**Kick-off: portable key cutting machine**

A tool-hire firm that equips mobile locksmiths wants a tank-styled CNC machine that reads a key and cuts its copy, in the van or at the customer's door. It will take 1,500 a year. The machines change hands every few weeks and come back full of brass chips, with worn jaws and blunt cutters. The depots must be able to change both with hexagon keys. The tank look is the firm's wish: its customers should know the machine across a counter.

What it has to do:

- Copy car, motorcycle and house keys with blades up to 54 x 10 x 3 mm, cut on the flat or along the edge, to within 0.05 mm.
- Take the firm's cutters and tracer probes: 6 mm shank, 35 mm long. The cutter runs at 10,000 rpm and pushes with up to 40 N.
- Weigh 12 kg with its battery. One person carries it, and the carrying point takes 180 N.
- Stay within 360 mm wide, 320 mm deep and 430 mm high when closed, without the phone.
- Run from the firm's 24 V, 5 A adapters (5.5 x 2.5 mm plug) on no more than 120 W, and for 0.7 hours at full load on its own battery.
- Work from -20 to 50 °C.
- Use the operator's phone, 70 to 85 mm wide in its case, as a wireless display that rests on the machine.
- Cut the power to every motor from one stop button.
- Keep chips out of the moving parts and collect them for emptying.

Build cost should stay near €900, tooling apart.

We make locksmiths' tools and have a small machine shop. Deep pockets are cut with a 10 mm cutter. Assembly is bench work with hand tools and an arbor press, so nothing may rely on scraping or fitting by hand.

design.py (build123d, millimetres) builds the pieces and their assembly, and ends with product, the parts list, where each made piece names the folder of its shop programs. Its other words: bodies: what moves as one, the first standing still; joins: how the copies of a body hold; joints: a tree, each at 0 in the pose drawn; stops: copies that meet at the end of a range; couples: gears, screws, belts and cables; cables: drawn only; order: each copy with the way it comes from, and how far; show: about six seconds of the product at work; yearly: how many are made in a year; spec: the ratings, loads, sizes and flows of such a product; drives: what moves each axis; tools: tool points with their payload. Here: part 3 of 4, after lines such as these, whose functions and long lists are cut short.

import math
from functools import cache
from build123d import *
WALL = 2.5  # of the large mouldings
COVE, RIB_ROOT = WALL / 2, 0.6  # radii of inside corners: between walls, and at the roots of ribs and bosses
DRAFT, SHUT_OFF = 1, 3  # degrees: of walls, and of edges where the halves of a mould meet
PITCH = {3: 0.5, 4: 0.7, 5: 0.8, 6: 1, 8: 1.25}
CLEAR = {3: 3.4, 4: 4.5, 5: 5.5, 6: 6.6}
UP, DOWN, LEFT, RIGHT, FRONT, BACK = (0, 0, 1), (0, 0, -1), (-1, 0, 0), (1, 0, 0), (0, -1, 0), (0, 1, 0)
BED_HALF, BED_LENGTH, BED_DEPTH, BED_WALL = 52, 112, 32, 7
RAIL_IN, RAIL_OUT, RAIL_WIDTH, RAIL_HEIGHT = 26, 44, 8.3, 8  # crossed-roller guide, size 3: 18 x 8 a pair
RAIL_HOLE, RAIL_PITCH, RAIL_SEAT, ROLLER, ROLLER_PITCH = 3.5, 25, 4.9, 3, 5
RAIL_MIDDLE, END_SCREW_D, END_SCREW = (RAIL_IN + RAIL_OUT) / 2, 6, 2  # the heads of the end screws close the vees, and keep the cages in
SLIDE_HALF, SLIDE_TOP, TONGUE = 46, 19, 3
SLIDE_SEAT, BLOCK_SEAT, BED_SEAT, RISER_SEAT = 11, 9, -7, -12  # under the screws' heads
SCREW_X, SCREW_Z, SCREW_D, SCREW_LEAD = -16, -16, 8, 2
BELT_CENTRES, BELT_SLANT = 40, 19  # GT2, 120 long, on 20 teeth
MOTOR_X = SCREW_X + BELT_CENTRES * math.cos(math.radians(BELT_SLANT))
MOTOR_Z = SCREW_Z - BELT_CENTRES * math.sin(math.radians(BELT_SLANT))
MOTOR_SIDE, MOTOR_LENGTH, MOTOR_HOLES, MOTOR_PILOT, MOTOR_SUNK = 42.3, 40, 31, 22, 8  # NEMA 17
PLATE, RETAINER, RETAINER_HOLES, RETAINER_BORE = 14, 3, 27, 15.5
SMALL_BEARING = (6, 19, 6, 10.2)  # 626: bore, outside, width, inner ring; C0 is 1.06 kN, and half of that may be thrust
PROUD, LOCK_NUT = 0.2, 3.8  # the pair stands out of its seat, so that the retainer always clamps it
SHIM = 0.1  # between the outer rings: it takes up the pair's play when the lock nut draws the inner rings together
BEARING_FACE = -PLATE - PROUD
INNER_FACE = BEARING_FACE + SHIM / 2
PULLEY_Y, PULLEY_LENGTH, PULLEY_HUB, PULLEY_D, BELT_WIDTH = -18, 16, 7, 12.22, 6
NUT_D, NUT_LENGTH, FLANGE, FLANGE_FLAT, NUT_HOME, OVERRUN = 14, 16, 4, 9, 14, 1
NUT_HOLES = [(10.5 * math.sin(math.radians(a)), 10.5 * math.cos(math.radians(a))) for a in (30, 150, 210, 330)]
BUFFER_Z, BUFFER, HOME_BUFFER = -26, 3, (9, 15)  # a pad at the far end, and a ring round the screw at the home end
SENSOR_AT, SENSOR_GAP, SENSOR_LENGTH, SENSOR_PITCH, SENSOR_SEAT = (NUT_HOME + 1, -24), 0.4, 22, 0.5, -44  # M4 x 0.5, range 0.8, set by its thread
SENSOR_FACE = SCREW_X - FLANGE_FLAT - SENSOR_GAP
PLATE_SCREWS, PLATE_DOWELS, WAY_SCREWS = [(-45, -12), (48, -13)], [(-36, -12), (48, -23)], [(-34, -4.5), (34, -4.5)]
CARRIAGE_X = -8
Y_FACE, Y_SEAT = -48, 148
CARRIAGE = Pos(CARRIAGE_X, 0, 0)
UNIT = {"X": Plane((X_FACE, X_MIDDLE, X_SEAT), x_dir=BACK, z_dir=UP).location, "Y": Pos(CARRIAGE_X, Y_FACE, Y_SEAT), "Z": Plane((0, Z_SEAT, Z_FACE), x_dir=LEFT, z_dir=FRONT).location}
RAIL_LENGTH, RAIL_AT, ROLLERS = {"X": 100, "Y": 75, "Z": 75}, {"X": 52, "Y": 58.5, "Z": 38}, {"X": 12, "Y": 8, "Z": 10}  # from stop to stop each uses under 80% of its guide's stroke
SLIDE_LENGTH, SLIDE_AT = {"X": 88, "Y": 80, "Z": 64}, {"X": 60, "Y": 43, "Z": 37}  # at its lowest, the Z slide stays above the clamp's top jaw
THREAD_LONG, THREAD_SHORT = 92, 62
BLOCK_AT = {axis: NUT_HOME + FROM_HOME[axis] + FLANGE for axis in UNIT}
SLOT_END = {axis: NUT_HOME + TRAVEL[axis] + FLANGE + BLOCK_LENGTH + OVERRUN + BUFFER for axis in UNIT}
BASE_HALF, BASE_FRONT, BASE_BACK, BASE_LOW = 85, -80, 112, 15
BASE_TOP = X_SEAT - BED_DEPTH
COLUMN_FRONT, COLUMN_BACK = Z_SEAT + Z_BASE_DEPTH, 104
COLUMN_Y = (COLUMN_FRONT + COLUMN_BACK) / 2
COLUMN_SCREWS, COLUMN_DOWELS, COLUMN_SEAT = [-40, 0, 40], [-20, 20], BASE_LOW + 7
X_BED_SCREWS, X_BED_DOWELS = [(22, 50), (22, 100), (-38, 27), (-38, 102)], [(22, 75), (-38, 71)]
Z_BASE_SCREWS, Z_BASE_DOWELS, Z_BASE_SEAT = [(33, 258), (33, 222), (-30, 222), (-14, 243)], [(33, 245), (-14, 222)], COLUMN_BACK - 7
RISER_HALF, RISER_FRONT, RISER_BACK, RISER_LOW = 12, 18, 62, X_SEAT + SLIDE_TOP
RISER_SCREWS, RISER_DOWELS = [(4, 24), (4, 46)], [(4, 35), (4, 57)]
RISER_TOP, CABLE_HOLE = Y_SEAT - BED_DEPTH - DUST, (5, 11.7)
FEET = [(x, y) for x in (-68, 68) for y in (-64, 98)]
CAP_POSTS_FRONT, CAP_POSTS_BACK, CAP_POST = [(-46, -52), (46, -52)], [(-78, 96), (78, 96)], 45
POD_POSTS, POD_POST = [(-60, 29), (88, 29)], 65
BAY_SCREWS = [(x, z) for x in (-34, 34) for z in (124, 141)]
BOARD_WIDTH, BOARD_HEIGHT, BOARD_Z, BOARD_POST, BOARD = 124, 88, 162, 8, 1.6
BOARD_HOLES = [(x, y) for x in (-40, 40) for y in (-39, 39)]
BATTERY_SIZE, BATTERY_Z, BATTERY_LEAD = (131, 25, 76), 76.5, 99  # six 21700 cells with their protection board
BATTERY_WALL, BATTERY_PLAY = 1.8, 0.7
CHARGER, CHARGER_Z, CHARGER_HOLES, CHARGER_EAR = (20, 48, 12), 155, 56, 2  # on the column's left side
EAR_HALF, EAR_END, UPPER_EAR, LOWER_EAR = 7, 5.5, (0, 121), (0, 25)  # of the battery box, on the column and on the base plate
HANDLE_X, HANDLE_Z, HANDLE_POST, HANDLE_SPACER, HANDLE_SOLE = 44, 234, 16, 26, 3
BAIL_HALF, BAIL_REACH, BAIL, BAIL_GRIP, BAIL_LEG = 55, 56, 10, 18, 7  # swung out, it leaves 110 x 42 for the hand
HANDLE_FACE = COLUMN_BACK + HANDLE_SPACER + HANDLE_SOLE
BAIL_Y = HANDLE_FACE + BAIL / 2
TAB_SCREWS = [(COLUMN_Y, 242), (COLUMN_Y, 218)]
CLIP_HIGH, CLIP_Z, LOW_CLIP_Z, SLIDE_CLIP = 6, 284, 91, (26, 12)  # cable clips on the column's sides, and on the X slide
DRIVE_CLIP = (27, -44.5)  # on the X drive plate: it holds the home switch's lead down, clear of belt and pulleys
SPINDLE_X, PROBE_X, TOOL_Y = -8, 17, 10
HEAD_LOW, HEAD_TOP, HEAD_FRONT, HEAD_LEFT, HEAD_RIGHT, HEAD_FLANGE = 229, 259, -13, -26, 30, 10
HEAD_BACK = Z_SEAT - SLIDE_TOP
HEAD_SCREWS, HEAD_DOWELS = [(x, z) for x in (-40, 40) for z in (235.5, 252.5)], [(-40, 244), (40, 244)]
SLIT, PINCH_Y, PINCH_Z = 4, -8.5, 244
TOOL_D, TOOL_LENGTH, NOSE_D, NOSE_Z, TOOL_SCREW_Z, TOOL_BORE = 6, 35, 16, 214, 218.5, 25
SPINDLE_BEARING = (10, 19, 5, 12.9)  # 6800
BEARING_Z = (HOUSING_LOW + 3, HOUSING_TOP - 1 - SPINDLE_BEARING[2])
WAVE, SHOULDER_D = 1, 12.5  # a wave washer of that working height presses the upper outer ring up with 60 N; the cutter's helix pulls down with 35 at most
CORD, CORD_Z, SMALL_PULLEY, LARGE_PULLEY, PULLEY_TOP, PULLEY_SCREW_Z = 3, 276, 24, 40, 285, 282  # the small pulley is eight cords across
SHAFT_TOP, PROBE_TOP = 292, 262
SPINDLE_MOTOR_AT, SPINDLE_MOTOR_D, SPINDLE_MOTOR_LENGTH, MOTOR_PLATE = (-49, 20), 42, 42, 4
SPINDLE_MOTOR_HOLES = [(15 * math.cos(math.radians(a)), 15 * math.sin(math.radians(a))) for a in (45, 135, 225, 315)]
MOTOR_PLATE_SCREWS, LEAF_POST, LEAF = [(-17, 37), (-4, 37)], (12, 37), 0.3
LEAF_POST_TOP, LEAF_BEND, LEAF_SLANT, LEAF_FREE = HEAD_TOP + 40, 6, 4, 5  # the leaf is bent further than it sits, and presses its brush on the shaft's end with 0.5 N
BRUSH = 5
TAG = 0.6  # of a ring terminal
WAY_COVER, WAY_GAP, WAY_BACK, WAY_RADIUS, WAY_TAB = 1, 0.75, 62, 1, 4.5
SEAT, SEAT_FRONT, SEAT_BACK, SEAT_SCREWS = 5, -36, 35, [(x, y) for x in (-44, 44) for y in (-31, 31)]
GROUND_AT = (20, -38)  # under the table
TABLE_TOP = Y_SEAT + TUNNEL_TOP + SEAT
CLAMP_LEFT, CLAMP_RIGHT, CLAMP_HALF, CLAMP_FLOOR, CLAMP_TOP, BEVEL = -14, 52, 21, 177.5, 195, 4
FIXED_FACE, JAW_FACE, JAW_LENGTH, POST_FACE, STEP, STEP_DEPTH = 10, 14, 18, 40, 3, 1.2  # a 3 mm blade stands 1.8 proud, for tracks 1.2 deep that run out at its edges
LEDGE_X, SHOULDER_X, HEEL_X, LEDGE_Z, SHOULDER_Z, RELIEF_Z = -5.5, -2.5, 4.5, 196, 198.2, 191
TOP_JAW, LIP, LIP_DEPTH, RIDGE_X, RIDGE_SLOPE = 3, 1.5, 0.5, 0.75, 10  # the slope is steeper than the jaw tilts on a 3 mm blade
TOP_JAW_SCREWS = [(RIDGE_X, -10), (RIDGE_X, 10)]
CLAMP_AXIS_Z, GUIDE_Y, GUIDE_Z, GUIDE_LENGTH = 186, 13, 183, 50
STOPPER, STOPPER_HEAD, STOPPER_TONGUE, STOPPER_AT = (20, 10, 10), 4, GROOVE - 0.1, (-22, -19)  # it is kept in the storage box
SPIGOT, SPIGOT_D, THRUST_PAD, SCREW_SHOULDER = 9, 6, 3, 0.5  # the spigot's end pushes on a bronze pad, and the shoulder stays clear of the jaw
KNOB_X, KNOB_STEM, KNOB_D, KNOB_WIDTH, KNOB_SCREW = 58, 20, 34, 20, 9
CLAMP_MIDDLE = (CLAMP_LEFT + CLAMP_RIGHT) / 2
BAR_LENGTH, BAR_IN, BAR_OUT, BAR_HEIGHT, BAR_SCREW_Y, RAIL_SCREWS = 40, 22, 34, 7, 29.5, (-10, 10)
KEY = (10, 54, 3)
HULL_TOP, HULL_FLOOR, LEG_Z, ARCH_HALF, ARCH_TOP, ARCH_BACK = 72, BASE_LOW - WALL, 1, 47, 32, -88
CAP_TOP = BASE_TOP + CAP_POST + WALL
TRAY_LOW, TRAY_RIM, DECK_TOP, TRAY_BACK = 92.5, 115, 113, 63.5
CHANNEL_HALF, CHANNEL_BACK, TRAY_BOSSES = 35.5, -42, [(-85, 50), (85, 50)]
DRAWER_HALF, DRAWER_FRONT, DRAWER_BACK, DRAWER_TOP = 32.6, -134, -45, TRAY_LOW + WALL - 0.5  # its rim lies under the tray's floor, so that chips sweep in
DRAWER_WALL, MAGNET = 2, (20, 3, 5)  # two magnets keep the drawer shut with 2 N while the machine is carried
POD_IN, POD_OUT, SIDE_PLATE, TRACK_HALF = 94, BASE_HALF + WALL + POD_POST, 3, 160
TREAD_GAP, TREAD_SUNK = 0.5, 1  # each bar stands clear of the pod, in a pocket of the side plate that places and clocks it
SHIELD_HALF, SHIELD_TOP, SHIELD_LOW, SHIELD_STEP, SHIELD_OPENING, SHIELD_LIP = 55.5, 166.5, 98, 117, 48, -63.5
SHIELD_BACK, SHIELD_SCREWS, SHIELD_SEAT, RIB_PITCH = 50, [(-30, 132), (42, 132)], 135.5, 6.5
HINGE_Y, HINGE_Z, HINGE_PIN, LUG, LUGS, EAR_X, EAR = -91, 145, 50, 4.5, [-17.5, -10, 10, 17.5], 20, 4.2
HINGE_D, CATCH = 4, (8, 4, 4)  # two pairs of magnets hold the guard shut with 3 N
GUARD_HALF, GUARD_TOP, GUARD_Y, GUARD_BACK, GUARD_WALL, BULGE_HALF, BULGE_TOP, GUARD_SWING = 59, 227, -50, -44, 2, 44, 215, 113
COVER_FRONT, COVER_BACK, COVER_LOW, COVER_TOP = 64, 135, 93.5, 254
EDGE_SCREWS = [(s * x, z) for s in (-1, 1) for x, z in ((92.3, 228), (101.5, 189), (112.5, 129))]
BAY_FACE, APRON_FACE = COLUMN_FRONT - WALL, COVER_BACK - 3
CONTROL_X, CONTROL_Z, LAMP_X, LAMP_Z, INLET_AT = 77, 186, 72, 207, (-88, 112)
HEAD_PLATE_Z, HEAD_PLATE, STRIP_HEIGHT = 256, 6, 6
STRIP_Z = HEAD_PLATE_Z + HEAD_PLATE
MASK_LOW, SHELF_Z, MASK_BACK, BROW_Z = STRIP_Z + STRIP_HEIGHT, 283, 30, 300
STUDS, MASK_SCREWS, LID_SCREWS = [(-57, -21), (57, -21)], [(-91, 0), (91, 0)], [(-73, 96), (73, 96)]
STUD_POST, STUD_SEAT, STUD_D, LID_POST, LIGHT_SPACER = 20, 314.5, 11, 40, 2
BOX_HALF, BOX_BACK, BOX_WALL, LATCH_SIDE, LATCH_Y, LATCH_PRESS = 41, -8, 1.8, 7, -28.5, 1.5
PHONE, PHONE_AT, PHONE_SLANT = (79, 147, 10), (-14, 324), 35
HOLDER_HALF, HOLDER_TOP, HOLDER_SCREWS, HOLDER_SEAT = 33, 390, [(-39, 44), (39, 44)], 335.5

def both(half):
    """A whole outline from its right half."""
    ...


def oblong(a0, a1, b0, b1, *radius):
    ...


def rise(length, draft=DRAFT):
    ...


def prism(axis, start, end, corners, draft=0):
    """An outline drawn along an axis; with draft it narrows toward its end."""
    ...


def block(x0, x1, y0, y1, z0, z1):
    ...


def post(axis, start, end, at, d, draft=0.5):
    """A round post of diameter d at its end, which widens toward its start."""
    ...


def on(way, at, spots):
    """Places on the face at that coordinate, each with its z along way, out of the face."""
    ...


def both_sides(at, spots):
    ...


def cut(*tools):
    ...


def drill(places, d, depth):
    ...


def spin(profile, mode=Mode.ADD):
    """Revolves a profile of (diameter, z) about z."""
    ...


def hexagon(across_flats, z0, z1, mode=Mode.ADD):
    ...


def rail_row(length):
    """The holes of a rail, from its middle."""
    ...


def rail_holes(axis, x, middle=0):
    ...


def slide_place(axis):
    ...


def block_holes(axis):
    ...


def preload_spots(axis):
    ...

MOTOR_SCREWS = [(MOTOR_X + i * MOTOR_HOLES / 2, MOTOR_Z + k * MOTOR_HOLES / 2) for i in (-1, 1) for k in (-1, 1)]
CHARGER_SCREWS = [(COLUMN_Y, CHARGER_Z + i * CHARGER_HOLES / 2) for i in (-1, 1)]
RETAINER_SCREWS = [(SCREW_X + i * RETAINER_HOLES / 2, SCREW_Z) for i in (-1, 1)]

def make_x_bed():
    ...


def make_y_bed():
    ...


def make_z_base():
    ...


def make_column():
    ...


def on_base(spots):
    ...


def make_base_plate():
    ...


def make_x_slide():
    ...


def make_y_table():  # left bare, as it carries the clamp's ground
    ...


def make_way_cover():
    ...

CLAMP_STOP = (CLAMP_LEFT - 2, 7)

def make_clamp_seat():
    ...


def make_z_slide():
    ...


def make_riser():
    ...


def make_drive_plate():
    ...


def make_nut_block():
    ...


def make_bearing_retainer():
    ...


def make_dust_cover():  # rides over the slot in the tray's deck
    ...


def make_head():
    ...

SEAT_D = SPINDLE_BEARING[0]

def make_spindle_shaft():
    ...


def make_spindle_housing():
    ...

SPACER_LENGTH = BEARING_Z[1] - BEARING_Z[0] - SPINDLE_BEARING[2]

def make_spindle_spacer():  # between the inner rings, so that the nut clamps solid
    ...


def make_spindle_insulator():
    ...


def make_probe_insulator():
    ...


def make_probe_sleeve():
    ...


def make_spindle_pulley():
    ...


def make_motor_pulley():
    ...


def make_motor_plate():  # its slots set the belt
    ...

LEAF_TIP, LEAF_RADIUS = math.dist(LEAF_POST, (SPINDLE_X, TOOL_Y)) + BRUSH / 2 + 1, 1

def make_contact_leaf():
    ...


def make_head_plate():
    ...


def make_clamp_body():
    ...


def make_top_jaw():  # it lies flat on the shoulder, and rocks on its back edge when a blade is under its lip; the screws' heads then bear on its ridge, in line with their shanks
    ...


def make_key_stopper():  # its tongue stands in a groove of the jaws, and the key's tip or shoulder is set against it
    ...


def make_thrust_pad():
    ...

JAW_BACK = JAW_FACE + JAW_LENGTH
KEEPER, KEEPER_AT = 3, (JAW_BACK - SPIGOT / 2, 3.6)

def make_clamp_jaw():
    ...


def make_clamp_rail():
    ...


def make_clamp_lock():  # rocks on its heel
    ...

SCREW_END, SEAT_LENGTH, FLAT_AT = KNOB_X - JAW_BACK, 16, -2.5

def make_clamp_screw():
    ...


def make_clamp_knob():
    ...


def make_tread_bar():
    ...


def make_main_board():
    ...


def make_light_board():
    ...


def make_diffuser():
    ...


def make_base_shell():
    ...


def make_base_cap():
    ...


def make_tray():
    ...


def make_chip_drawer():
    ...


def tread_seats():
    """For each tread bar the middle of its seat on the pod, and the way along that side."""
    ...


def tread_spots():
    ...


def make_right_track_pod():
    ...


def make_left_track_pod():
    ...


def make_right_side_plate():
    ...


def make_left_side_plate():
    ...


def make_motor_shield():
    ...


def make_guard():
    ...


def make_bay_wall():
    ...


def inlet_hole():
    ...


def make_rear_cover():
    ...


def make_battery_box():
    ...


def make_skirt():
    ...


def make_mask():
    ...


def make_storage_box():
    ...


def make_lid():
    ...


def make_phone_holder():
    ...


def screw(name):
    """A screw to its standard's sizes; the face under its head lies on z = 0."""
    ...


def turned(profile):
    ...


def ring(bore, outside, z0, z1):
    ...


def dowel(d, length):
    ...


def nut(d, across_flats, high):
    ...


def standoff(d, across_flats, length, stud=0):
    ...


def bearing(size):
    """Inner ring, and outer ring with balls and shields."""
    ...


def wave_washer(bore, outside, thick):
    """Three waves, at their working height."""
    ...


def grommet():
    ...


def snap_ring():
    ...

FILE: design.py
def brush():
    """Under the leaf's tip, bedded to the shaft's end."""
    near, far, foot = LEAF_TIP - 1 - BRUSH, LEAF_TIP - 1, SHAFT_TOP - LEAF_POST_TOP
    return prism("Y", -BRUSH / 2, BRUSH / 2, [(near, foot), (far, foot), *((x, -rise(x - LEAF_BEND, LEAF_SLANT)) for x in (far, near))])


def charger():
    width, length, high = CHARGER
    with BuildPart() as case:
        add([pad(width, length, high, 1), pad(width, CHARGER_HOLES + 8, CHARGER_EAR, 3)])
        drill(on(UP, CHARGER_EAR, [(0, i * CHARGER_HOLES / 2) for i in (-1, 1)]), CLEAR[3], CHARGER_EAR)
    return case.part


def handle_base():
    """A plate with two knuckles, whose roofs stop the bail when it stands level."""
    out, back, top = BAIL_HALF + BAIL_LEG + 2, HANDLE_FACE + BAIL, HANDLE_Z + 11
    with BuildPart() as base:
        add(block(-out, out, HANDLE_FACE - HANDLE_SOLE, HANDLE_FACE, HANDLE_Z - 11, top))
        for s in (-1, 1):
            add(prism("Y", HANDLE_FACE, back, [(s * x, z) for x, z in ((BAIL_HALF - 5.5, HANDLE_Z - 6), (BAIL_HALF - 0.2, HANDLE_Z - 6), (BAIL_HALF - 0.2, HANDLE_Z + BAIL / 2), (out, HANDLE_Z + BAIL / 2), (out, top), (BAIL_HALF - 5.5, top))]))
        drill(both_sides(BAIL_HALF, [(BAIL_Y, HANDLE_Z)]), 6.1, 5.5)
        drill(on(BACK, HANDLE_FACE, [(-HANDLE_X, HANDLE_Z), (HANDLE_X, HANDLE_Z)]), CLEAR[5], HANDLE_SOLE)
    return base.part


def handle_bail():
    low, half = HANDLE_Z - BAIL_REACH - BAIL_GRIP / 2, BAIL / 2
    with BuildPart() as bail:
        add(prism("X", -BAIL_HALF - 1, BAIL_HALF + 1, oblong(BAIL_Y - half + 0.3, BAIL_Y + half - 0.3, low + 0.3, low + BAIL_GRIP, half - 0.5)))
        for s in (-1, 1):
            add(prism("X", s * BAIL_HALF, s * (BAIL_HALF + BAIL_LEG), oblong(BAIL_Y - half, BAIL_Y + half, low, HANDLE_Z + half - 0.2, half - 0.1)))
            add(post("X", s * (BAIL_HALF + 1), s * (BAIL_HALF - 5), (BAIL_Y, HANDLE_Z), 6, 0))
    return bail.part


def cable_clip():
    """Its cables run along y."""
    with BuildPart() as clip:
        add([pad(12, 12, 1.2, 1), block(-1.5, 1.5, -2, 2, 1, CLIP_HIGH - 3), post("Y", -2, 2, (0, CLIP_HIGH), 8, 0)])
        drill(on(BACK, 2, [(0, CLIP_HIGH)]), 6, 4)
    return clip.part


def roller_rail(length, moving):
    """One rail of a crossed-roller pair: the rollers' line is the y axis, the fixed rail lies toward +x."""
    side, gap, back = -1 if moving else 1, (RAIL_OUT - RAIL_IN) / 2 - RAIL_WIDTH, (RAIL_OUT - RAIL_IN) / 2
    vee, middle = ROLLER / math.sqrt(2) + 0.02, RAIL_HEIGHT / 2
    section = [(gap, 0), (back, 0), (back, RAIL_HEIGHT), (gap, RAIL_HEIGHT), (gap, middle + vee - gap), (vee, middle), (gap, middle - vee + gap)]
    holes = on(*((DOWN, 0) if moving else (UP, RAIL_HEIGHT)), [(side * (back - RAIL_HOLE), y) for y in rail_row(length)])
    with BuildPart() as rail:
        add(prism("Y", -length / 2, length / 2, [(side * x, z) for x, z in section]))
        add([post("Y", end * length / 2, end * (length / 2 + END_SCREW), (side * (END_SCREW_D / 2 + 0.4), middle), END_SCREW_D, 0) for end in (-1, 1)])
        drill(holes, 4 if moving else 3.3, RAIL_HEIGHT)  # tapped M4, which an M3 screw passes
        drill(holes, 6, RAIL_HEIGHT - RAIL_SEAT)
    return rail.part


def roller_cage(count):  # its pinion, and the racks in the floors of the vees, are not drawn
    half = (count * ROLLER_PITCH - 1) / 2
    with BuildPart() as cage:
        add(block(-0.25, 0.25, -half, half, 0.5, RAIL_HEIGHT - 0.5))
        with Locations(*[Location((0, (k - (count - 1) / 2) * ROLLER_PITCH, RAIL_HEIGHT / 2), (0, 45 * (-1) ** k, 0)) for k in range(count)]):
            Cylinder(ROLLER / 2, ROLLER - 0.2)
    return cage.part


def ball_screw(thread):  # its ball track is drawn plain
    """Along z from the drive plate's face."""
    seat, end = INNER_FACE + 2 * SMALL_BEARING[2], PULLEY_Y - PULLEY_LENGTH + 2
    with BuildPart() as part:
        spin([(0, end), (4.4, end), (5, end + 0.3), (5, PULLEY_Y), (6, PULLEY_Y), (6, seat), (SCREW_D, seat), (SCREW_D, thread - 0.4), (SCREW_D - 0.8, thread), (0, thread)])
        cut(block(-3, 3, -3, -2, end, PULLEY_Y - 1))
    return part.part


def ball_nut():
    with BuildPart() as part:
        spin([(SCREW_D, -FLANGE), (27, -FLANGE), (27, 0), (NUT_D - 0.02, 0), (NUT_D - 0.02, NUT_LENGTH - FLANGE - 0.8), (NUT_D - 1.6, NUT_LENGTH - FLANGE), (SCREW_D, NUT_LENGTH - FLANGE)])
        cut(block(FLANGE_FLAT, 15, -15, 15, -FLANGE, 0), block(-15, -FLANGE_FLAT, -15, 15, -FLANGE, 0))
        drill(on(UP, 0, NUT_HOLES), CLEAR[3], FLANGE)
    return part.part


def lock_nut():
    with BuildPart() as part:
        hexagon(10, 1.7, LOCK_NUT)
        spin([(0, 0), (8, 0), (8, 1.7), (0, 1.7)])
        drill(on(UP, LOCK_NUT, [(0, 0)]), 6, LOCK_NUT)
    return part.part


def stepper():
    half, corner = MOTOR_SIDE / 2, 4.5
    face = lambda c: both([(half - c, -half), (half, c - half), (half, half - c), (half - c, half)])
    with BuildPart() as case:
        add([prism("Z", -8, 0, face(corner)), prism("Z", 9 - MOTOR_LENGTH, -8, face(corner + 2)), prism("Z", -MOTOR_LENGTH, 9 - MOTOR_LENGTH, face(corner)), post("Z", 0, 2, (0, 0), MOTOR_PILOT, 0)])
        drill(on(UP, 2, [(0, 0)]), 5.06, 32)
        drill(on(UP, 0, [(x - MOTOR_X, z - MOTOR_Z) for x, z in MOTOR_SCREWS]), 3, 4.5)
    return case.part


def flat_shaft(low, high):
    with BuildPart() as shaft:
        spin([(0, low), (5, low), (5, high - 0.3), (4.4, high), (0, high)])
        cut(block(-3, 3, -3, -2, high - 15, high))
    return shaft.part


def timing_pulley():
    with BuildPart() as pulley:
        spin([(5, 0), (16, 0), (16, PULLEY_HUB + 1), (PULLEY_D, PULLEY_HUB + 1), (PULLEY_D, PULLEY_LENGTH - 1), (16, PULLEY_LENGTH - 1), (16, PULLEY_LENGTH), (5, PULLEY_LENGTH)])
        with Locations((0, 0, (PULLEY_HUB + PULLEY_LENGTH) / 2)):
            with PolarLocations(PULLEY_D / 2, 20):
                Box(1.5, 1.2, PULLEY_LENGTH - PULLEY_HUB - 2, mode=Mode.SUBTRACT)
        drill(on(FRONT, -8, [(0, PULLEY_HUB / 2)]), 3, 8)
    return pulley.part


def timing_belt():  # drawn without its teeth
    with BuildPart() as belt:
        with BuildSketch(Plane.XY.offset(-BELT_WIDTH / 2)):
            with Locations((BELT_CENTRES / 2, 0)):
                SlotCenterToCenter(BELT_CENTRES, PULLEY_D + 1.4)
                SlotCenterToCenter(BELT_CENTRES, PULLEY_D + 0.02, mode=Mode.SUBTRACT)
        extrude(amount=BELT_WIDTH)
    return belt.part


def round_belt():
    small, large = Vector(SPINDLE_X, TOOL_Y, CORD_Z), Vector(*SPINDLE_MOTOR_AT, CORD_Z)
    way = (large - small).normalized()
    sides = [way.rotate(Axis.Z, s * (90 + math.degrees(math.asin((LARGE_PULLEY - SMALL_PULLEY) / 2 / (large - small).length)))) for s in (-1, 1)]
    (a, d), (b, c) = [small + n * SMALL_PULLEY / 2 for n in sides], [large + n * LARGE_PULLEY / 2 for n in sides]
    path = Wire([Edge.make_line(a, b), Edge.make_three_point_arc(b, large + way * LARGE_PULLEY / 2, c), Edge.make_line(c, d), Edge.make_three_point_arc(d, small - way * SMALL_PULLEY / 2, a)])
    with BuildPart() as belt:
        sweep(Face(Wire.make_circle(CORD / 2, Plane(a, z_dir=b - a))), path)
    return belt.part


def spindle_motor():
    with BuildPart() as case:
        low = -SPINDLE_MOTOR_LENGTH
        spin([(0, low), (SPINDLE_MOTOR_D - 3, low), (SPINDLE_MOTOR_D, low + 1.5), (SPINDLE_MOTOR_D, 0), (17, 0), (17, 2), (5.06, 2), (5.06, -30), (0, -30)])
        drill(on(UP, 0, SPINDLE_MOTOR_HOLES), 3, 5)
    return case.part


def cutter():
    with BuildPart() as tool:
        spin([(0, 0), (2, 0), (2, 7), (TOOL_D, 11.5), (TOOL_D, TOOL_LENGTH - 0.4), (TOOL_D - 0.8, TOOL_LENGTH), (0, TOOL_LENGTH)])
        with PolarLocations(0.8, 3):
            Box(0.9, 0.6, 13, mode=Mode.SUBTRACT)  # flutes, drawn straight
    return tool.part


def panel_body(d, depth, bezel):
    """What a panel control has behind its head: a bezel on z = 0 and a threaded body below it."""
    return turned([(0, -depth), (d - 1, -depth), (d - 1, -12), (d, -12), (d, 0), (bezel, 0), (bezel, 2), (bezel - 2, 3), (0, 3)])


def lid_stud():
    with BuildPart() as stud:
        spin([(0, -16), (2.3, -16), (3, -15.6), (3, 0), (STUD_D, 0), (STUD_D, 1.7, 1.3), (5, 3.4, 3), (0, 3.4)])
        hexagon(2.5, 1.4, 3.4, Mode.SUBTRACT)
    return stud.part


def stop_head():
    with BuildPart() as head:
        spin([(0, 3), (14, 3), (14, 11), (22, 12), (24, 14), (24, 19, 1.5), (15, 21), (0, 21.5)])
        with Locations((0, 0, 17)):
            with PolarLocations(12.4, 24):
                Cylinder(0.8, 8, mode=Mode.SUBTRACT)
    return head.part


def switch_knob():
    with BuildPart() as knob:
        spin([(0, 3), (20, 3), (22, 4), (22, 7.5), (18, 9), (0, 9)])
        add(prism("Z", 8, 14, oblong(-10, 10, -3, 3, 2.5), 5))  # low, so that the clamp clears it with X and Y at their ends
    return knob.part


def phone():
    width, length, thick = PHONE
    with BuildPart() as body:
        add(prism("Z", 0, thick, oblong(-width / 2, width / 2, 0, length, 12)))
        fillet(body.edges().filter_by(Axis.Z, reverse=True), 3)
        cut(prism("Z", thick - 0.6, thick, oblong(-width / 2 + 4, width / 2 - 4, 4, length - 4, 8)))
    return body.part


def key_blank():
    width, length, thick = KEY
    with BuildPart() as key:
        add(prism("Z", 0, thick, both([(3, 0), (3, 9), (width / 2, 9), (width / 2, length - 4), (2, length)])))
    return key.part


def pad(width, depth, high, radius=0):
    with BuildPart() as part:
        add(prism("Z", 0, high, oblong(-width / 2, width / 2, -depth / 2, depth / 2, *[radius] * bool(radius))))
    return part.part


def latch_case():
    with BuildPart() as case:
        add(pad(LATCH_SIDE, LATCH_SIDE, 20))
        drill(on(DOWN, 0, [(0, 0)]), 3.1, 10)
    return case.part


# ---------------------------------------------------------------- places
def each(*places):
    """The same places in the X, Y and Z units."""
    return [UNIT[axis] * place for axis in UNIT for place in places]


def rail_places(axis, middle):
    return [UNIT[axis] * Location((side * RAIL_MIDDLE, middle, 0), (0, 0, 90 - 90 * side)) for side in (-1, 1)]


def cages(axis):
    cage = roller_cage(ROLLERS[axis])
    return [place * cage for place in rail_places(axis, (RAIL_AT[axis] + SLIDE_AT[axis]) / 2)]


def tread_places():
    return [Plane((side * (POD_OUT + TREAD_SUNK), *spot), x_dir=(0, way.X, way.Y), z_dir=(side, 0, 0)).location for side in (-1, 1) for spot, (_, way) in zip(tread_spots(), tread_seats())]


def unit_point(axis, x, y, z):
    return [round(v, 2) for v in (UNIT[axis] * Pos(x, y, z)).position]


def unit_way(axis, way):
    return [round(v) for v in (UNIT[axis] * Pos(way)).position - UNIT[axis].position]


ALONG_SCREW = Plane((SCREW_X, 0, SCREW_Z), x_dir=RIGHT, z_dir=BACK).location
OUT_OF_PLATE = lambda x, y, z: Plane((x, y, z), x_dir=LEFT, z_dir=FRONT).location
BELT_Y = PULLEY_Y - (PULLEY_HUB + PULLEY_LENGTH) / 2
PULLEYS = each(OUT_OF_PLATE(SCREW_X, PULLEY_Y, SCREW_Z), OUT_OF_PLATE(MOTOR_X, PULLEY_Y, MOTOR_Z))
STEPPERS = each(OUT_OF_PLATE(MOTOR_X, -MOTOR_SUNK, MOTOR_Z))
INNER_RINGS = each(*[ALONG_SCREW * Pos(0, 0, INNER_FACE + k * SMALL_BEARING[2]) for k in (1, 0)])
OUTER_RINGS = each(*[ALONG_SCREW * Pos(0, 0, BEARING_FACE + k * (SMALL_BEARING[2] + SHIM)) for k in (1, 0)])
NUT_SCREWS = [UNIT[axis] * p for axis in UNIT for p in on(FRONT, BLOCK_AT[axis] - FLANGE, [(SCREW_X + x, SCREW_Z + z) for x, z in NUT_HOLES])]

GROUND_TAG = CARRIAGE * on(DOWN, Y_SEAT + TONGUE, [GROUND_AT])[0]  # from here to the jaws every joint is bare or plated metal, screwed tight
SENSORS = each(*on(RIGHT, SENSOR_FACE, [SENSOR_AT]))
CATCH_PLACES = [CARRIAGE * Location((s * x, GUARD_Y + GUARD_WALL + CATCH[1] / 2, z), (0, 0, turn)) for x, z, turn in ((SHIELD_OPENING - 0.2 + CATCH[0] / 2, SHIELD_TOP + 0.3, 0), (SHIELD_OPENING + 0.6 + CATCH[1] / 2, SHIELD_TOP - WALL - CATCH[2], 90)) for s in (-1, 1)]
SPINDLE, PROBE, SPINDLE_MOTOR = Pos(SPINDLE_X, TOOL_Y, 0), Pos(PROBE_X, TOOL_Y, 0), Pos(*SPINDLE_MOTOR_AT, 0)
TOOL_TIP = NOSE_Z + TOOL_BORE - TOOL_LENGTH
CLAMP_AXIS = CARRIAGE * Plane((JAW_BACK, 0, CLAMP_AXIS_Z), x_dir=BACK, z_dir=RIGHT).location
KNOB_PLACE = CLAMP_AXIS * Pos(0, 0, SCREW_END)
BOARD_PLACE = Plane((0, COLUMN_BACK + BOARD_POST, BOARD_Z), x_dir=LEFT, z_dir=BACK).location
BOARD_SPOTS = [(x, BOARD_Z + z) for x, z in BOARD_HOLES]
STOP_PLACE, SWITCH_PLACE = on(FRONT, BAY_FACE, [(-CONTROL_X, CONTROL_Z), (CONTROL_X, CONTROL_Z)])
LAMP_PLACES = on(FRONT, BAY_FACE, [(-LAMP_X, LAMP_Z), (LAMP_X, LAMP_Z)])
BEHIND_PANEL = Location((0, 0, -WALL), (180, 0, 0))
LEAF_PLACE = Location((*LEAF_POST, LEAF_POST_TOP), (0, 0, math.degrees(math.atan2(TOOL_Y - LEAF_POST[1], SPINDLE_X - LEAF_POST[0]))))
SHIELD_FACE = SHIELD_HALF + rise(SHIELD_TOP - SHIELD_SCREWS[0][1], 0.6)
LATCH_PLACE = on(BACK, LATCH_Y, [(0, SHELF_Z + LATCH_SIDE / 2)])[0]
ON_BACK_WALL = lambda y, top, z, side: Location((0, y - rise(top - z), z), (-DRAFT, 0, 0)) * Pos(0, side * MAGNET[1] / 2, 0)  # leaning with the wall, clear of its rounded corner
MAGNET_PLACES = [ON_BACK_WALL(DRAWER_BACK - DRAWER_WALL, DRAWER_TOP + 2, CAP_TOP + WALL + 1.5 * DRAWER_WALL, -1), ON_BACK_WALL(CHANNEL_BACK, TRAY_LOW + 1, TRAY_LOW - COVE - MAGNET[2], 1)]
CLIP_PLACES = [Plane((side * BED_HALF, COLUMN_Y, z), x_dir=way, z_dir=(side, 0, 0)).location for side, z, way in ((-1, CLIP_Z, UP), (1, CLIP_Z, UP), (1, LOW_CLIP_Z, UP))]
CLIP_PLACES += [CARRIAGE * Location((*SLIDE_CLIP, RISER_LOW), (0, 0, 90)), UNIT["X"] * on(FRONT, -PLATE, [DRIVE_CLIP])[0] * Rot(0, 0, 90)]

# Lock nuts, preload screws, the spindle's nut, the set screws of pulleys and knob, and the screws of motors, rails and ball nuts are fitted with medium thread-locker.
SCREWS = {"Column screw": "ISO4762 M6x25", "X bed screw": "ISO4762 M5x35", "Riser screw": "ISO4762 M5x60", "Z base screw": "ISO4762 M4x20", "Drive plate screw": "ISO4762 M4x25",
          "Fixed rail screw": "ISO4762 M3x10", "Moving rail screw": "ISO4762 M4x8", "Preload screw": "ISO4026 M3x6", "Stepper screw": "ISO4762 M3x10", "Retainer screw": "ISO7380 M3x8",
          "Ball nut screw": "ISO4762 M3x10", "Nut block screw": "ISO4762 M4x12", "Pulley set screw": "ISO4026 M3x5", "Head screw": "ISO4762 M5x20", "Spindle pinch screw": "ISO4762 M4x30",
          "Probe pinch screw": "ISO4762 M4x25", "Tool set screw": "ISO4026 M5x5", "Spindle set screw": "ISO4026 M3x4", "Spindle motor screw": "ISO7380 M3x8", "Motor plate screw": "ISO4762 M4x12",
          "Terminal screw": "ISO7380 M3x8", "Clamp rail screw": "ISO7380 M4x12", "Clamp lock screw": "ISO4762 M5x12", "Knob set screw": "ISO4026 M4x5", "Shield screw": "ISO7380 M4x10",
          "Foot screw": "ISO7380 M4x16", "Cover screw": "ISO7380 M4x10", "Tread screw": "ISO7380 M3x10", "Board screw": "ISO7380 M3x6", "Edge screw": "TAPPING 3.5x13", "Tray screw": "TAPPING 3.5x13",
          "Mask screw": "TAPPING 3.5x22", "Holder screw": "TAPPING 3.5x13", "Handle screw": "ISO4762 M5x40", "Head plate screw": "ISO7380 M4x16", "Light board screw": "ISO4762 M3x35",
          "Side plate screw": "ISO7380 M5x10", "Battery screw": "ISO7380 M4x10", "Way cover screw": "ISO7380 M3x6", "Seat screw": "ISO7380 M3x12", "Top jaw screw": "ISO7380 M4x10",
          "Charger screw": "ISO7380 M3x8", "Lid standoff screw": "ISO7380 M4x16"}


def screws(name, places):
    return [place * screw(SCREWS[name]) for place in places]


if __name__ == "__main__":
    drive_plate, nut_block, retainer, tread_bar = make_drive_plate(), make_nut_block(), make_bearing_retainer(), make_tread_bar()
    fixed_rails, moving_rails = ({axis: roller_rail(RAIL_LENGTH[axis], moving) for axis in "XY"} for moving in (False, True))
    long_screw, flanged_nut, thin_nut, motor, motor_shaft = ball_screw(THREAD_LONG), ball_nut(), lock_nut(), stepper(), flat_shaft(-29.9, 24)
    pulley, belt, small_bearing, large_bearing = timing_pulley(), timing_belt(), bearing(SMALL_BEARING), bearing(SPINDLE_BEARING)
    sensor, buffer, home_buffer = turned(oblong(0, 4, -SENSOR_LENGTH, 0)), turned([(0, 0), (6, 0), (5.4, BUFFER), (0, BUFFER)]), ring(*HOME_BUFFER, 0, NUT_HOME - OVERRUN)
    small_dowel, short_dowel, long_dowel, guide_pin = dowel(3, 10), dowel(4, 12), dowel(4, 16), dowel(6, GUIDE_LENGTH)
    foot = turned([(4.5, 0), (25, 0), (21, HULL_FLOOR), (10, HULL_FLOOR), (10, 6), (4.5, 6)])
    cap_post, pod_post, lid_post, stud_post, board_post = standoff(4, 7, CAP_POST, 8), standoff(5, 8, POD_POST, 8), standoff(4, 7, LID_POST), standoff(3, 5.5, STUD_POST), standoff(3, 5.5, BOARD_POST, 6)
    panel_nut, lamp_nut, switch_nut, lamp, spacer, tag = nut(16, 18, 3), nut(8, 10, 2), nut(4, 7, 2.2), panel_body(8, 18, 10), ring(3.2, 6, 0, LIGHT_SPACER), ring(3.2, 6.5, 0, TAG)
    shim, magnet, clip = ring(15, SMALL_BEARING[1] - 0.1, 0, SHIM), pad(*MAGNET), cable_clip()
    catch, handle_spacer, stud = pad(*CATCH), ring(5.3, HANDLE_POST, 0, HANDLE_SPACER), lid_stud()

    assembly = Compound(children=[
        make_base_plate(),  # Base plate-1
        make_column(),  # Column-1
        UNIT["X"] * make_x_bed(),  # X bed-1
        UNIT["Y"] * make_y_bed(),  # Y bed-1
        UNIT["Z"] * make_z_base(),  # Z base-1
        slide_place("X") * make_x_slide(),  # X slide-1
        slide_place("Y") * make_y_table(),  # Y table-1
        slide_place("Z") * make_z_slide(),  # Z slide-1
        CARRIAGE * make_riser(),  # Riser-1
        Pos(CARRIAGE_X, 0, RISER_TOP) * make_dust_cover(),  # Dust cover-1
        CARRIAGE * Pos(*CABLE_HOLE, RISER_TOP) * grommet(),  # Grommet-1
        *screws("Column screw", on(DOWN, COLUMN_SEAT, [(x, COLUMN_Y) for x in COLUMN_SCREWS])),  # Column screw
        *screws("X bed screw", [UNIT["X"] * p for p in on(UP, BED_SEAT, X_BED_SCREWS)]),  # X bed screw
        *screws("Riser screw", [CARRIAGE * p for p in on(UP, Y_SEAT + RISER_SEAT, RISER_SCREWS)]),  # Riser screw
        *screws("Z base screw", on(BACK, Z_BASE_SEAT, Z_BASE_SCREWS)),  # Z base screw
        *[p * long_dowel for p in on(UP, BASE_TOP - 8, [(x, COLUMN_Y) for x in COLUMN_DOWELS] + on_base(X_BED_DOWELS)) + [CARRIAGE * p for p in on(UP, RISER_TOP - 8, RISER_DOWELS)]],  # Long dowel
        *[p * short_dowel for p in on(FRONT, COLUMN_FRONT + 7, Z_BASE_DOWELS) + [CARRIAGE * p for p in on(UP, RISER_LOW - 7, RISER_DOWELS)] + on(FRONT, HEAD_BACK + 7, HEAD_DOWELS) + [CARRIAGE * Pos(*CLAMP_STOP, TABLE_TOP - SEAT)]],  # Short dowel
        # the three slide units
        *[p * drive_plate for p in each(Location())],  # Drive plate
        *[p * small_dowel for p in each(*on(FRONT, 6, PLATE_DOWELS))],  # Drive plate dowel
        *screws("Drive plate screw", each(*on(FRONT, -PLATE, PLATE_SCREWS))),  # Drive plate screw
        *[p * small_bearing[0] for p in INNER_RINGS],  # Screw bearing inner ring
        *[p * small_bearing[1] for p in OUTER_RINGS],  # Screw bearing outer ring
        *[p * shim for p in each(ALONG_SCREW * Pos(0, 0, BEARING_FACE + SMALL_BEARING[2]))],  # Bearing shim
        *[p * retainer for p in each(OUT_OF_PLATE(SCREW_X, BEARING_FACE, SCREW_Z))],  # Bearing retainer
        *screws("Retainer screw", each(*on(FRONT, BEARING_FACE - RETAINER, RETAINER_SCREWS))),  # Retainer screw
        *[UNIT[axis] * ALONG_SCREW * long_screw for axis in "XY"],  # Long ball screw
        UNIT["Z"] * ALONG_SCREW * ball_screw(THREAD_SHORT),  # Short ball screw-1
        *[UNIT[axis] * ALONG_SCREW * Pos(0, 0, BLOCK_AT[axis]) * flanged_nut for axis in "XY"],  # Long screw's ball nut
        UNIT["Z"] * ALONG_SCREW * Pos(0, 0, BLOCK_AT["Z"]) * flanged_nut,  # Short screw's ball nut-1
        *[p * thin_nut for p in each(OUT_OF_PLATE(SCREW_X, INNER_FACE, SCREW_Z))],  # Bearing lock nut
        *[UNIT[axis] * Pos(SCREW_X, BLOCK_AT[axis], SCREW_Z) * nut_block for axis in UNIT],  # Nut block
        *screws("Ball nut screw", NUT_SCREWS),  # Ball nut screw
        *screws("Nut block screw", [UNIT[axis] * p for axis in UNIT for p in on(UP, BLOCK_SEAT, block_holes(axis))]),  # Nut block screw
        *[p * motor for p in STEPPERS],  # Stepper motor
        *[p * motor_shaft for p in STEPPERS],  # Stepper shaft
        *screws("Stepper screw", each(*on(FRONT, -PLATE, MOTOR_SCREWS))),  # Stepper screw
        *[p * pulley for p in PULLEYS],  # Timing pulley
        *screws("Pulley set screw", [p * on(FRONT, -7, [(0, PULLEY_HUB / 2)])[0] for p in PULLEYS]),  # Pulley set screw
        *[p * belt for p in each(Plane((SCREW_X, BELT_Y, SCREW_Z), x_dir=(MOTOR_X - SCREW_X, 0, MOTOR_Z - SCREW_Z), z_dir=FRONT).location)],  # Timing belt
        *[p * sensor for p in SENSORS],  # Home switch
        *[p * switch_nut for p in each(*on(LEFT, SENSOR_SEAT, [SENSOR_AT]))],  # Home switch nut
        *[p * home_buffer for p in each(ALONG_SCREW)],  # Home buffer
        *[UNIT[axis] * on(FRONT, SLOT_END[axis], [(SCREW_X, BUFFER_Z)])[0] * buffer for axis in UNIT],  # Stop buffer
        *[p * fixed_rails["X"] for p in rail_places("X", RAIL_AT["X"])],  # Long fixed rail
        *[p * moving_rails["X"] for p in rail_places("X", SLIDE_AT["X"])],  # Long moving rail
        *[p * fixed_rails["Y"] for axis in "YZ" for p in rail_places(axis, RAIL_AT[axis])],  # Short fixed rail
        *[p * moving_rails["Y"] for axis in "YZ" for p in rail_places(axis, SLIDE_AT[axis])],  # Short moving rail
        *cages("X"),  # Long roller cage
        *cages("Y"),  # Short roller cage
        *cages("Z"),  # Middle roller cage
        *screws("Fixed rail screw", [UNIT[axis] * p for axis in UNIT for p in on(UP, RAIL_SEAT, rail_holes(axis, RAIL_OUT - RAIL_HOLE, RAIL_AT[axis]))]),  # Fixed rail screw
        *screws("Moving rail screw", [slide_place(axis) * p for axis in UNIT for p in on(UP, SLIDE_SEAT, rail_holes(axis, RAIL_IN + RAIL_HOLE))]),  # Moving rail screw
        *screws("Preload screw", [UNIT[axis] * p for axis in UNIT for p in on(RIGHT, RAIL_OUT + 6, preload_spots(axis))]),  # Preload screw
        # head
        make_head(),  # Head-1
        *screws("Head screw", on(FRONT, HEAD_BACK - HEAD_FLANGE, HEAD_SCREWS)),  # Head screw
        *screws("Spindle pinch screw", on(LEFT, HEAD_LEFT, [(PINCH_Y, PINCH_Z)])),  # Spindle pinch screw
        *screws("Probe pinch screw", on(RIGHT, HEAD_RIGHT, [(PINCH_Y, PINCH_Z)])),  # Probe pinch screw
        SPINDLE * make_spindle_insulator(),  # Spindle insulator-1
        SPINDLE * make_spindle_housing(),  # Spindle housing-1
        *[SPINDLE * Pos(0, 0, z) * large_bearing[0] for z in BEARING_Z],  # Spindle bearing inner ring
        *[SPINDLE * Pos(0, 0, z) * large_bearing[1] for z in BEARING_Z],  # Spindle bearing outer ring
        SPINDLE * Pos(0, 0, BEARING_Z[1] - SPACER_LENGTH) * make_spindle_spacer(),  # Spindle spacer-1
        SPINDLE * Pos(0, 0, BEARING_Z[1] - WAVE) * wave_washer(15.3, 18.6, 0.3),  # Wave washer-1
        SPINDLE * Pos(0, 0, BEARING_Z[0]) * snap_ring(),  # Spindle snap ring-1
        SPINDLE * make_spindle_shaft(),  # Spindle shaft-1
        SPINDLE * make_spindle_pulley(),  # Spindle pulley-1
        SPINDLE * Pos(0, 0, PULLEY_TOP) * nut(8, 13, 4),  # Spindle nut-1
        SPINDLE * Pos(0, 0, TOOL_TIP) * cutter(),  # Cutter-1
        PROBE * make_probe_insulator(),  # Probe insulator-1
        PROBE * make_probe_sleeve(),  # Probe sleeve-1
        PROBE * Pos(0, 0, TOOL_TIP) * turned([(0, 1), (1, 1), (1, 6), (TOOL_D, 11.5), (TOOL_D, TOOL_LENGTH - 0.4), (TOOL_D - 0.8, TOOL_LENGTH), (0, TOOL_LENGTH)]),  # Probe-1
        *screws("Tool set screw", on(FRONT, TOOL_Y - NOSE_D / 2, [(SPINDLE_X, TOOL_SCREW_Z), (PROBE_X, TOOL_SCREW_Z)])),  # Tool set screw
        Pos(0, 0, HEAD_TOP) * make_motor_plate(),  # Motor plate-1
        *screws("Motor plate screw", on(UP, HEAD_TOP + MOTOR_PLATE, MOTOR_PLATE_SCREWS)),  # Motor plate screw
        SPINDLE_MOTOR * Pos(0, 0, HEAD_TOP) * spindle_motor(),  # Spindle motor-1
        SPINDLE_MOTOR * Pos(0, 0, HEAD_TOP) * flat_shaft(-29.9, PULLEY_TOP - HEAD_TOP),  # Spindle motor shaft-1
        *screws("Spindle motor screw", [SPINDLE_MOTOR * p for p in on(UP, HEAD_TOP + MOTOR_PLATE, SPINDLE_MOTOR_HOLES)]),  # Spindle motor screw
        SPINDLE_MOTOR * make_motor_pulley(),  # Motor pulley-1
        *screws("Spindle set screw", [p * on(FRONT, -seat - 4, [(0, PULLEY_SCREW_Z)])[0] for p, seat in ((SPINDLE, SEAT_D / 2), (SPINDLE_MOTOR, 2))]),  # Spindle set screw
        round_belt(),  # Spindle belt-1
        Pos(*LEAF_POST, HEAD_TOP) * standoff(3, 5.5, LEAF_POST_TOP - HEAD_TOP, 6),  # Contact post-1
        LEAF_PLACE * make_contact_leaf(),  # Contact leaf-1
        LEAF_PLACE * brush(),  # Contact brush-1
        *[p * tag for p in (Pos(*LEAF_POST, LEAF_POST_TOP + LEAF), PROBE * Pos(0, 0, PROBE_TOP), GROUND_TAG)],  # Ring terminal
        *screws("Terminal screw", [Pos(*LEAF_POST, LEAF_POST_TOP + LEAF + TAG), PROBE * Pos(0, 0, PROBE_TOP + TAG), GROUND_TAG * Pos(0, 0, TAG)]),  # Terminal screw
        # clamp
        CARRIAGE * make_way_cover(),  # Way cover-1
        *screws("Way cover screw", [UNIT["Y"] * p for p in on(FRONT, -PLATE - WAY_COVER, WAY_SCREWS)]),  # Way cover screw
        Pos(CARRIAGE_X, 0, TABLE_TOP - SEAT) * make_clamp_seat(),  # Clamp seat-1
        *screws("Seat screw", [CARRIAGE * p for p in on(UP, TABLE_TOP, SEAT_SCREWS)]),  # Seat screw
        CARRIAGE * make_top_jaw(),  # Top jaw-1
        *screws("Top jaw screw", [CARRIAGE * p for p in on(UP, SHOULDER_Z + TOP_JAW, TOP_JAW_SCREWS)]),  # Top jaw screw
        CLAMP_AXIS * Pos(0, 0, -SPIGOT - THRUST_PAD) * make_thrust_pad(),  # Thrust pad-1
        CARRIAGE * make_clamp_body(),  # Clamp body-1
        CARRIAGE * make_clamp_jaw(),  # Clamp jaw-1
        *[CARRIAGE * p * guide_pin for p in on(RIGHT, CLAMP_LEFT, [(-GUIDE_Y, GUIDE_Z), (GUIDE_Y, GUIDE_Z)])],  # Jaw guide pin
        CLAMP_AXIS * make_clamp_screw(),  # Clamp screw-1
        CARRIAGE * Pos(*KEEPER_AT, CLAMP_TOP - 15) * dowel(KEEPER, 12),  # Keeper pin-1
        KNOB_PLACE * make_clamp_knob(),  # Clamp knob-1
        *screws("Knob set screw", [KNOB_PLACE * p for p in on(FRONT, -7.5, [(0, KNOB_SCREW)])]),  # Knob set screw
        CARRIAGE * Pos(CLAMP_MIDDLE - 2, 0, 0) * make_clamp_rail(),  # Clamp rail-1
        *screws("Clamp rail screw", on(UP, TABLE_TOP + BAR_HEIGHT, [(CARRIAGE_X + CLAMP_MIDDLE + x - 2, BAR_SCREW_Y) for x in RAIL_SCREWS])),  # Clamp rail screw
        CARRIAGE * Location((CLAMP_MIDDLE, 0, 0), (0, 0, 180)) * make_clamp_lock(),  # Clamp lock-1
        *screws("Clamp lock screw", on(UP, TABLE_TOP + BAR_HEIGHT, [(CARRIAGE_X + CLAMP_MIDDLE, -BAR_SCREW_Y)])),  # Clamp lock screw
        CARRIAGE * Pos((FIXED_FACE + JAW_FACE) / 2, CLAMP_HALF - KEY[1], CLAMP_TOP - STEP_DEPTH) * key_blank(),  # Key blank-1
        # shield and guard
        CARRIAGE * make_motor_shield(),  # Motor shield-1
        *screws("Shield screw", [CARRIAGE * p for p in both_sides(SHIELD_FACE, SHIELD_SCREWS)]),  # Shield screw
        CARRIAGE * make_guard(),  # Guard-1
        CARRIAGE * on(RIGHT, -HINGE_PIN / 2, [(HINGE_Y, HINGE_Z)])[0] * dowel(HINGE_D, HINGE_PIN),  # Hinge pin-1
        *[p * catch for p in CATCH_PLACES],  # Guard magnet
        # base and tracks
        make_base_shell(),  # Base shell-1
        *[p * foot for p in on(DOWN, HULL_FLOOR, FEET)],  # Foot
        *screws("Foot screw", on(DOWN, HULL_FLOOR - 6, FEET)),  # Foot screw
        make_left_track_pod(),  # Left track pod-1
        make_right_track_pod(),  # Right track pod-1
        *[p * pod_post for p in both_sides(BASE_HALF + WALL, POD_POSTS)],  # Track standoff
        make_left_side_plate(),  # Left side plate-1
        make_right_side_plate(),  # Right side plate-1
        *screws("Side plate screw", both_sides(POD_OUT + SIDE_PLATE, POD_POSTS)),  # Side plate screw
        *[p * tread_bar for p in tread_places()],  # Tread bar
        *screws("Tread screw", both_sides(POD_OUT + SIDE_PLATE, tread_spots())),  # Tread screw
        *[p * cap_post for p in on(UP, BASE_TOP, CAP_POSTS_FRONT + CAP_POSTS_BACK)],  # Cap standoff
        make_base_cap(),  # Base cap-1
        make_tray(),  # Tray-1
        *screws("Tray screw", on(DOWN, CAP_TOP - WALL, TRAY_BOSSES)),  # Tray screw
        make_chip_drawer(),  # Chip drawer-1
        *[p * magnet for p in MAGNET_PLACES],  # Drawer magnet
        *screws("Cover screw", on(UP, CAP_TOP + WALL, CAP_POSTS_FRONT) + on(UP, CAP_TOP, CAP_POSTS_BACK) + on(FRONT, BAY_FACE, BAY_SCREWS)
                + on(UP, STRIP_Z + LID_POST + WALL, LID_SCREWS)),  # Cover screw
        # column
        make_bay_wall(),  # Bay wall-1
        STOP_PLACE * panel_body(16, 28, 20),  # Emergency stop body-1
        STOP_PLACE * stop_head(),  # Emergency stop button-1
        SWITCH_PLACE * panel_body(16, 28, 20),  # Power switch body-1
        SWITCH_PLACE * Rot(0, 0, 30) * switch_knob(),  # Power switch knob-1
        *[p * BEHIND_PANEL * panel_nut for p in (STOP_PLACE, SWITCH_PLACE)],  # Panel nut
        *[p * lamp for p in LAMP_PLACES],  # Work lamp
        *[p * BEHIND_PANEL * lamp_nut for p in LAMP_PLACES],  # Lamp nut
        *[p * board_post for p in on(BACK, COLUMN_BACK, BOARD_SPOTS)],  # Board standoff
        BOARD_PLACE * make_main_board(),  # Main board-1
        *screws("Board screw", on(BACK, COLUMN_BACK + BOARD_POST + BOARD, BOARD_SPOTS)),  # Board screw
        on(BACK, COLUMN_BACK, [(0, BATTERY_Z)])[0] * pad(BATTERY_SIZE[0], BATTERY_SIZE[2], BATTERY_SIZE[1], 4),  # Battery-1
        on(BACK, COLUMN_BACK + BATTERY_SIZE[1], [(0, BATTERY_Z)])[0] * pad(100, 50, BATTERY_PLAY),  # Battery pad-1
        on(LEFT, -BED_HALF, [(COLUMN_Y, CHARGER_Z)])[0] * charger(),  # Charger-1
        *screws("Charger screw", on(LEFT, -BED_HALF - CHARGER_EAR, CHARGER_SCREWS)),  # Charger screw
        make_battery_box(),  # Battery box-1
        *screws("Battery screw", on(BACK, COLUMN_BACK + WALL, [UPPER_EAR]) + on(BACK, BASE_BACK + WALL, [LOWER_EAR])),  # Battery screw
        *[p * clip for p in CLIP_PLACES],  # Cable clip
        make_rear_cover(),  # Rear cover-1
        *screws("Edge screw", on(FRONT, COVER_FRONT, EDGE_SCREWS)),  # Edge screw
        inlet_hole()[0] * (panel_body(12, 18, 14) - ring(2.5, 5.6, -7, 3)),  # Power inlet-1
        inlet_hole()[0] * BEHIND_PANEL * nut(12, 14, 2.5),  # Inlet nut-1
        *[p * handle_spacer for p in on(BACK, COLUMN_BACK, [(-HANDLE_X, HANDLE_Z), (HANDLE_X, HANDLE_Z)])],  # Handle spacer
        handle_base(),  # Handle base-1
        handle_bail(),  # Handle-1
        *screws("Handle screw", on(BACK, HANDLE_FACE, [(-HANDLE_X, HANDLE_Z), (HANDLE_X, HANDLE_Z)])),  # Handle screw
        # head covers
        make_head_plate(),  # Head plate-1
        *screws("Head plate screw", both_sides(BED_HALF + HEAD_PLATE, TAB_SCREWS)),  # Head plate screw
        make_skirt(),  # Skirt-1
        Pos(0, 0, STRIP_Z) * make_diffuser(),  # Diffuser-1
        *[p * spacer for p in on(UP, STRIP_Z, STUDS)],  # Light board spacer
        Pos(0, 0, STRIP_Z + LIGHT_SPACER) * make_light_board(),  # Light board-1
        make_mask(),  # Mask-1
        *screws("Mask screw", on(DOWN, HEAD_PLATE_Z - WALL, MASK_SCREWS)),  # Mask screw
        *screws("Light board screw", on(DOWN, HEAD_PLATE_Z - WALL, STUDS)),  # Light board screw
        *[p * stud_post for p in on(UP, SHELF_Z, STUDS)],  # Front lid standoff
        *[p * lid_post for p in on(UP, STRIP_Z, LID_SCREWS)],  # Rear lid standoff
        *screws("Lid standoff screw", on(DOWN, HEAD_PLATE_Z, LID_SCREWS)),  # Lid standoff screw
        make_storage_box(),  # Storage box-1
        Pos(*STOPPER_AT, SHELF_Z + BOX_WALL) * make_key_stopper(),  # Key stopper-1
        LATCH_PLACE * Pos(0, 0, 1 + LATCH_PRESS) * latch_case(),  # Push latch-1
        LATCH_PLACE * turned([(0, 0), (6, 0), (6, 1), (3, 1), (3, 7.5), (1.5, 9), (0, 9)]),  # Latch striker-1
        make_lid(),  # Lid-1
        *[p * stud for p in on(UP, STUD_SEAT, STUDS)],  # Lid stud
        make_phone_holder(),  # Phone holder-1
        *screws("Holder screw", on(UP, HOLDER_SEAT + WALL, HOLDER_SCREWS)),  # Holder screw
        Location((0, *PHONE_AT), (PHONE_SLANT, 0, 0)) * phone(),  # Phone-1
    ])


# ---------------------------------------------------------------- product
def copies(name, *numbers):
    return [f"{name}-{n}" for n in numbers or (1,)]


def share(name, k, count):
    """The copies of a piece in slide unit k, which has count of them."""
    return copies(name, *range(k * count + 1, (k + 1) * count + 1))


def made(material, finish, *names, **more):
    return {name: {"folder": name.lower().replace(" ", "_"), "material": material, "finish": finish, **more} for name in names}


def bought(what, material, finish, grams, *threads, **more):
    return {"bought": what, "material": material, "finish": finish, "grams": grams, **({"threads": list(threads)} if threads else {}), **more}


def thread(male, d, start, end, at=(0, 0), pitch=None):
    return {"male": male, "d": d, "pitch": pitch or PITCH[d], "from": [*at, start], "to": [*at, end]}


def standoff_entry(d, length, stud=0, material="brass"):
    threads = [thread(False, d, length, length - min(length - 1, 14)), thread(True, d, 0, -stud)] if stud else [thread(False, d, 0, length)]
    grams = round(length * d * d * {"brass": 0.018, "nylon": 0.0024}[material], 1)
    return bought(f"hexagon standoff M{d} x {length:g}, {'male' if stud else 'female'}-female, {material}", material, "brass" if material == "brass" else "white plastic", grams, *threads)


def guide(length):
    return f"crossed-roller guide size 3, 18 x 8, {length} long, with end screws and an anti-creep rack and pinion in its cage"


def rail_entries(size, length):
    taps = [thread(False, 4, RAIL_HEIGHT, RAIL_HEIGHT - RAIL_SEAT, (RAIL_HOLE - (RAIL_OUT - RAIL_IN) / 2, y)) for y in rail_row(length)]
    return {f"{size} fixed rail": bought(guide(length), "bearing steel", "ground steel", round(0.46 * length)), f"{size} moving rail": bought(guide(length), "bearing steel", "ground steel", round(0.47 * length), *taps)}


def ball_screw_entries(size, length):
    what = f"ball screw and nut 8 x 2, C7, thread {length} long, 1.3 kN"
    return {f"{size} ball screw": bought(what, "bearing steel", "bright steel", round(0.36 * length + 5), thread(True, SCREW_D, 0, length, pitch=SCREW_LEAD), thread(True, 6, -PLATE + 0.5, PULLEY_Y, pitch=0.75)),
            f"{size} screw's ball nut": bought(what, "bearing steel", "grey steel", 19, thread(False, SCREW_D, -FLANGE, NUT_LENGTH - FLANGE, pitch=SCREW_LEAD))}


STEPPER, BLDC = "NEMA stepper motor 17, 42 x 40, D shaft 5, 0.42 N m, 1.5 A", "brushless motor 42 mm with built-in driver, 24 V 60 W, governed to 6000 rpm from 18 V up, 0.071 N m, limited to 3.3 A"
STOP, SWITCH = "emergency stop button 16 mm, 24 mm head, twist release, 1 NC, 24 V 5 A", "rotary power switch 16 mm, red knob, 24 V 6 A"
HANDLE = "folding handle 110 x 42 clear, spring return, stop at 90 degrees, 400 N"
LATCH = "miniature push-push latch 7 x 7 x 20 with striker, self-adhesive"
CAGES = {"X": "Long", "Y": "Short", "Z": "Middle"}
BLACK, GLOSS = "#17171a plastic", "#060608 paint"

PIECES = {
    **made("aluminium 6061-T6", "aluminium", "Base plate", "Column", "X bed", "Y bed", "Z base", "X slide", "Y table", "Z slide", "Riser", "Drive plate", "Nut block", "Head", "Motor plate",
           "Spindle housing", "Spindle pulley", "Motor pulley"),
    **made("steel C45", "#2c2c30 nickel", "Clamp seat"),
    **made("ABS", "#b0b2b6 plastic", "Tread bar"),  # sawn from extruded bar
    **made("aluminium 6061-T6", "#d42a30 anodised", "Clamp knob"),
    **made("structural steel S355", "zinc steel", "Bearing retainer"),
    **made("steel DC01", "#17171a paint", "Dust cover", "Way cover"),
    **made("aluminium 5052-H32", "#17171a paint", "Head plate"),
    **made("alloy steel 42CrMo4", "bright steel", "Spindle shaft"),
    **made("steel C45", "nickel", "Clamp jaw", "Top jaw", "Key stopper", "Clamp rail", "Clamp lock"),
    **made("steel C45", "nickel", "Clamp body", threads=[{"male": False, "d": 8, "pitch": PITCH[8], "from": [POST_FACE, 0, CLAMP_AXIS_Z], "to": [CLAMP_RIGHT, 0, CLAMP_AXIS_Z]}]),
    **made("stainless steel 303", "stainless steel", "Clamp screw", threads=[thread(True, 8, SCREW_SHOULDER, SCREW_END)]),
    **made("stainless steel 303", "stainless steel", "Probe sleeve", "Spindle spacer"),
    **made("acetal (POM)", "white plastic", "Spindle insulator", "Probe insulator"),
    **made("phosphor bronze", "bronze", "Contact leaf", flexible=True),
    **made("phosphor bronze", "bronze", "Thrust pad"),
    **made("ABS", BLACK, "Base shell", "Base cap", "Tray", "Chip drawer", "Left track pod", "Right track pod", "Left side plate", "Right side plate", "Motor shield", "Bay wall", "Rear cover",
           "Skirt", "Mask", "Storage box", "Phone holder"),
    **made("ABS", GLOSS, "Lid"),
    **made("PC-ABS V0", BLACK, "Battery box"),
    **made("PC", "clear", "Guard"),
    **made("acrylic", "#e8f4ff plastic", "Diffuser"),
    **made("FR4", "green plastic", "Main board", "Light board"),
    **{name: {"bought": size} for name, size in SCREWS.items()},
    **{name: {"bought": SCREWS[name], "finish": "blackened steel"} for name in ("Edge screw", "Cover screw", "Side plate screw", "Holder screw", "Tool set screw")},
    **{name: {"bought": SCREWS[name], "finish": "chrome"} for name in ("Shield screw", "Tread screw", "Seat screw", "Clamp lock screw")},
    **{name: {"bought": f"ISO2338 {size}"} for name, size in (("Long dowel", "4x16"), ("Short dowel", "4x12"), ("Drive plate dowel", "3x10"), ("Jaw guide pin", f"6x{GUIDE_LENGTH}"),
                                                              ("Keeper pin", f"{KEEPER}x12"))},
    "Lid stud": bought(f"dome head socket screw M3 x 16, head {STUD_D}, chrome plated", "steel", "chrome", 2.6, thread(True, 3, 0, -16)),
    "Hinge pin": bought(f"knurled hinge pin for plastics {HINGE_D} x {HINGE_PIN}", "stainless steel", "stainless steel", 4.9),
    **{f"{use} bearing {part} ring": {"bought": f"BEARING {size}"} for use, size in (("Screw", 626), ("Spindle", 6800)) for part in ("inner", "outer")},
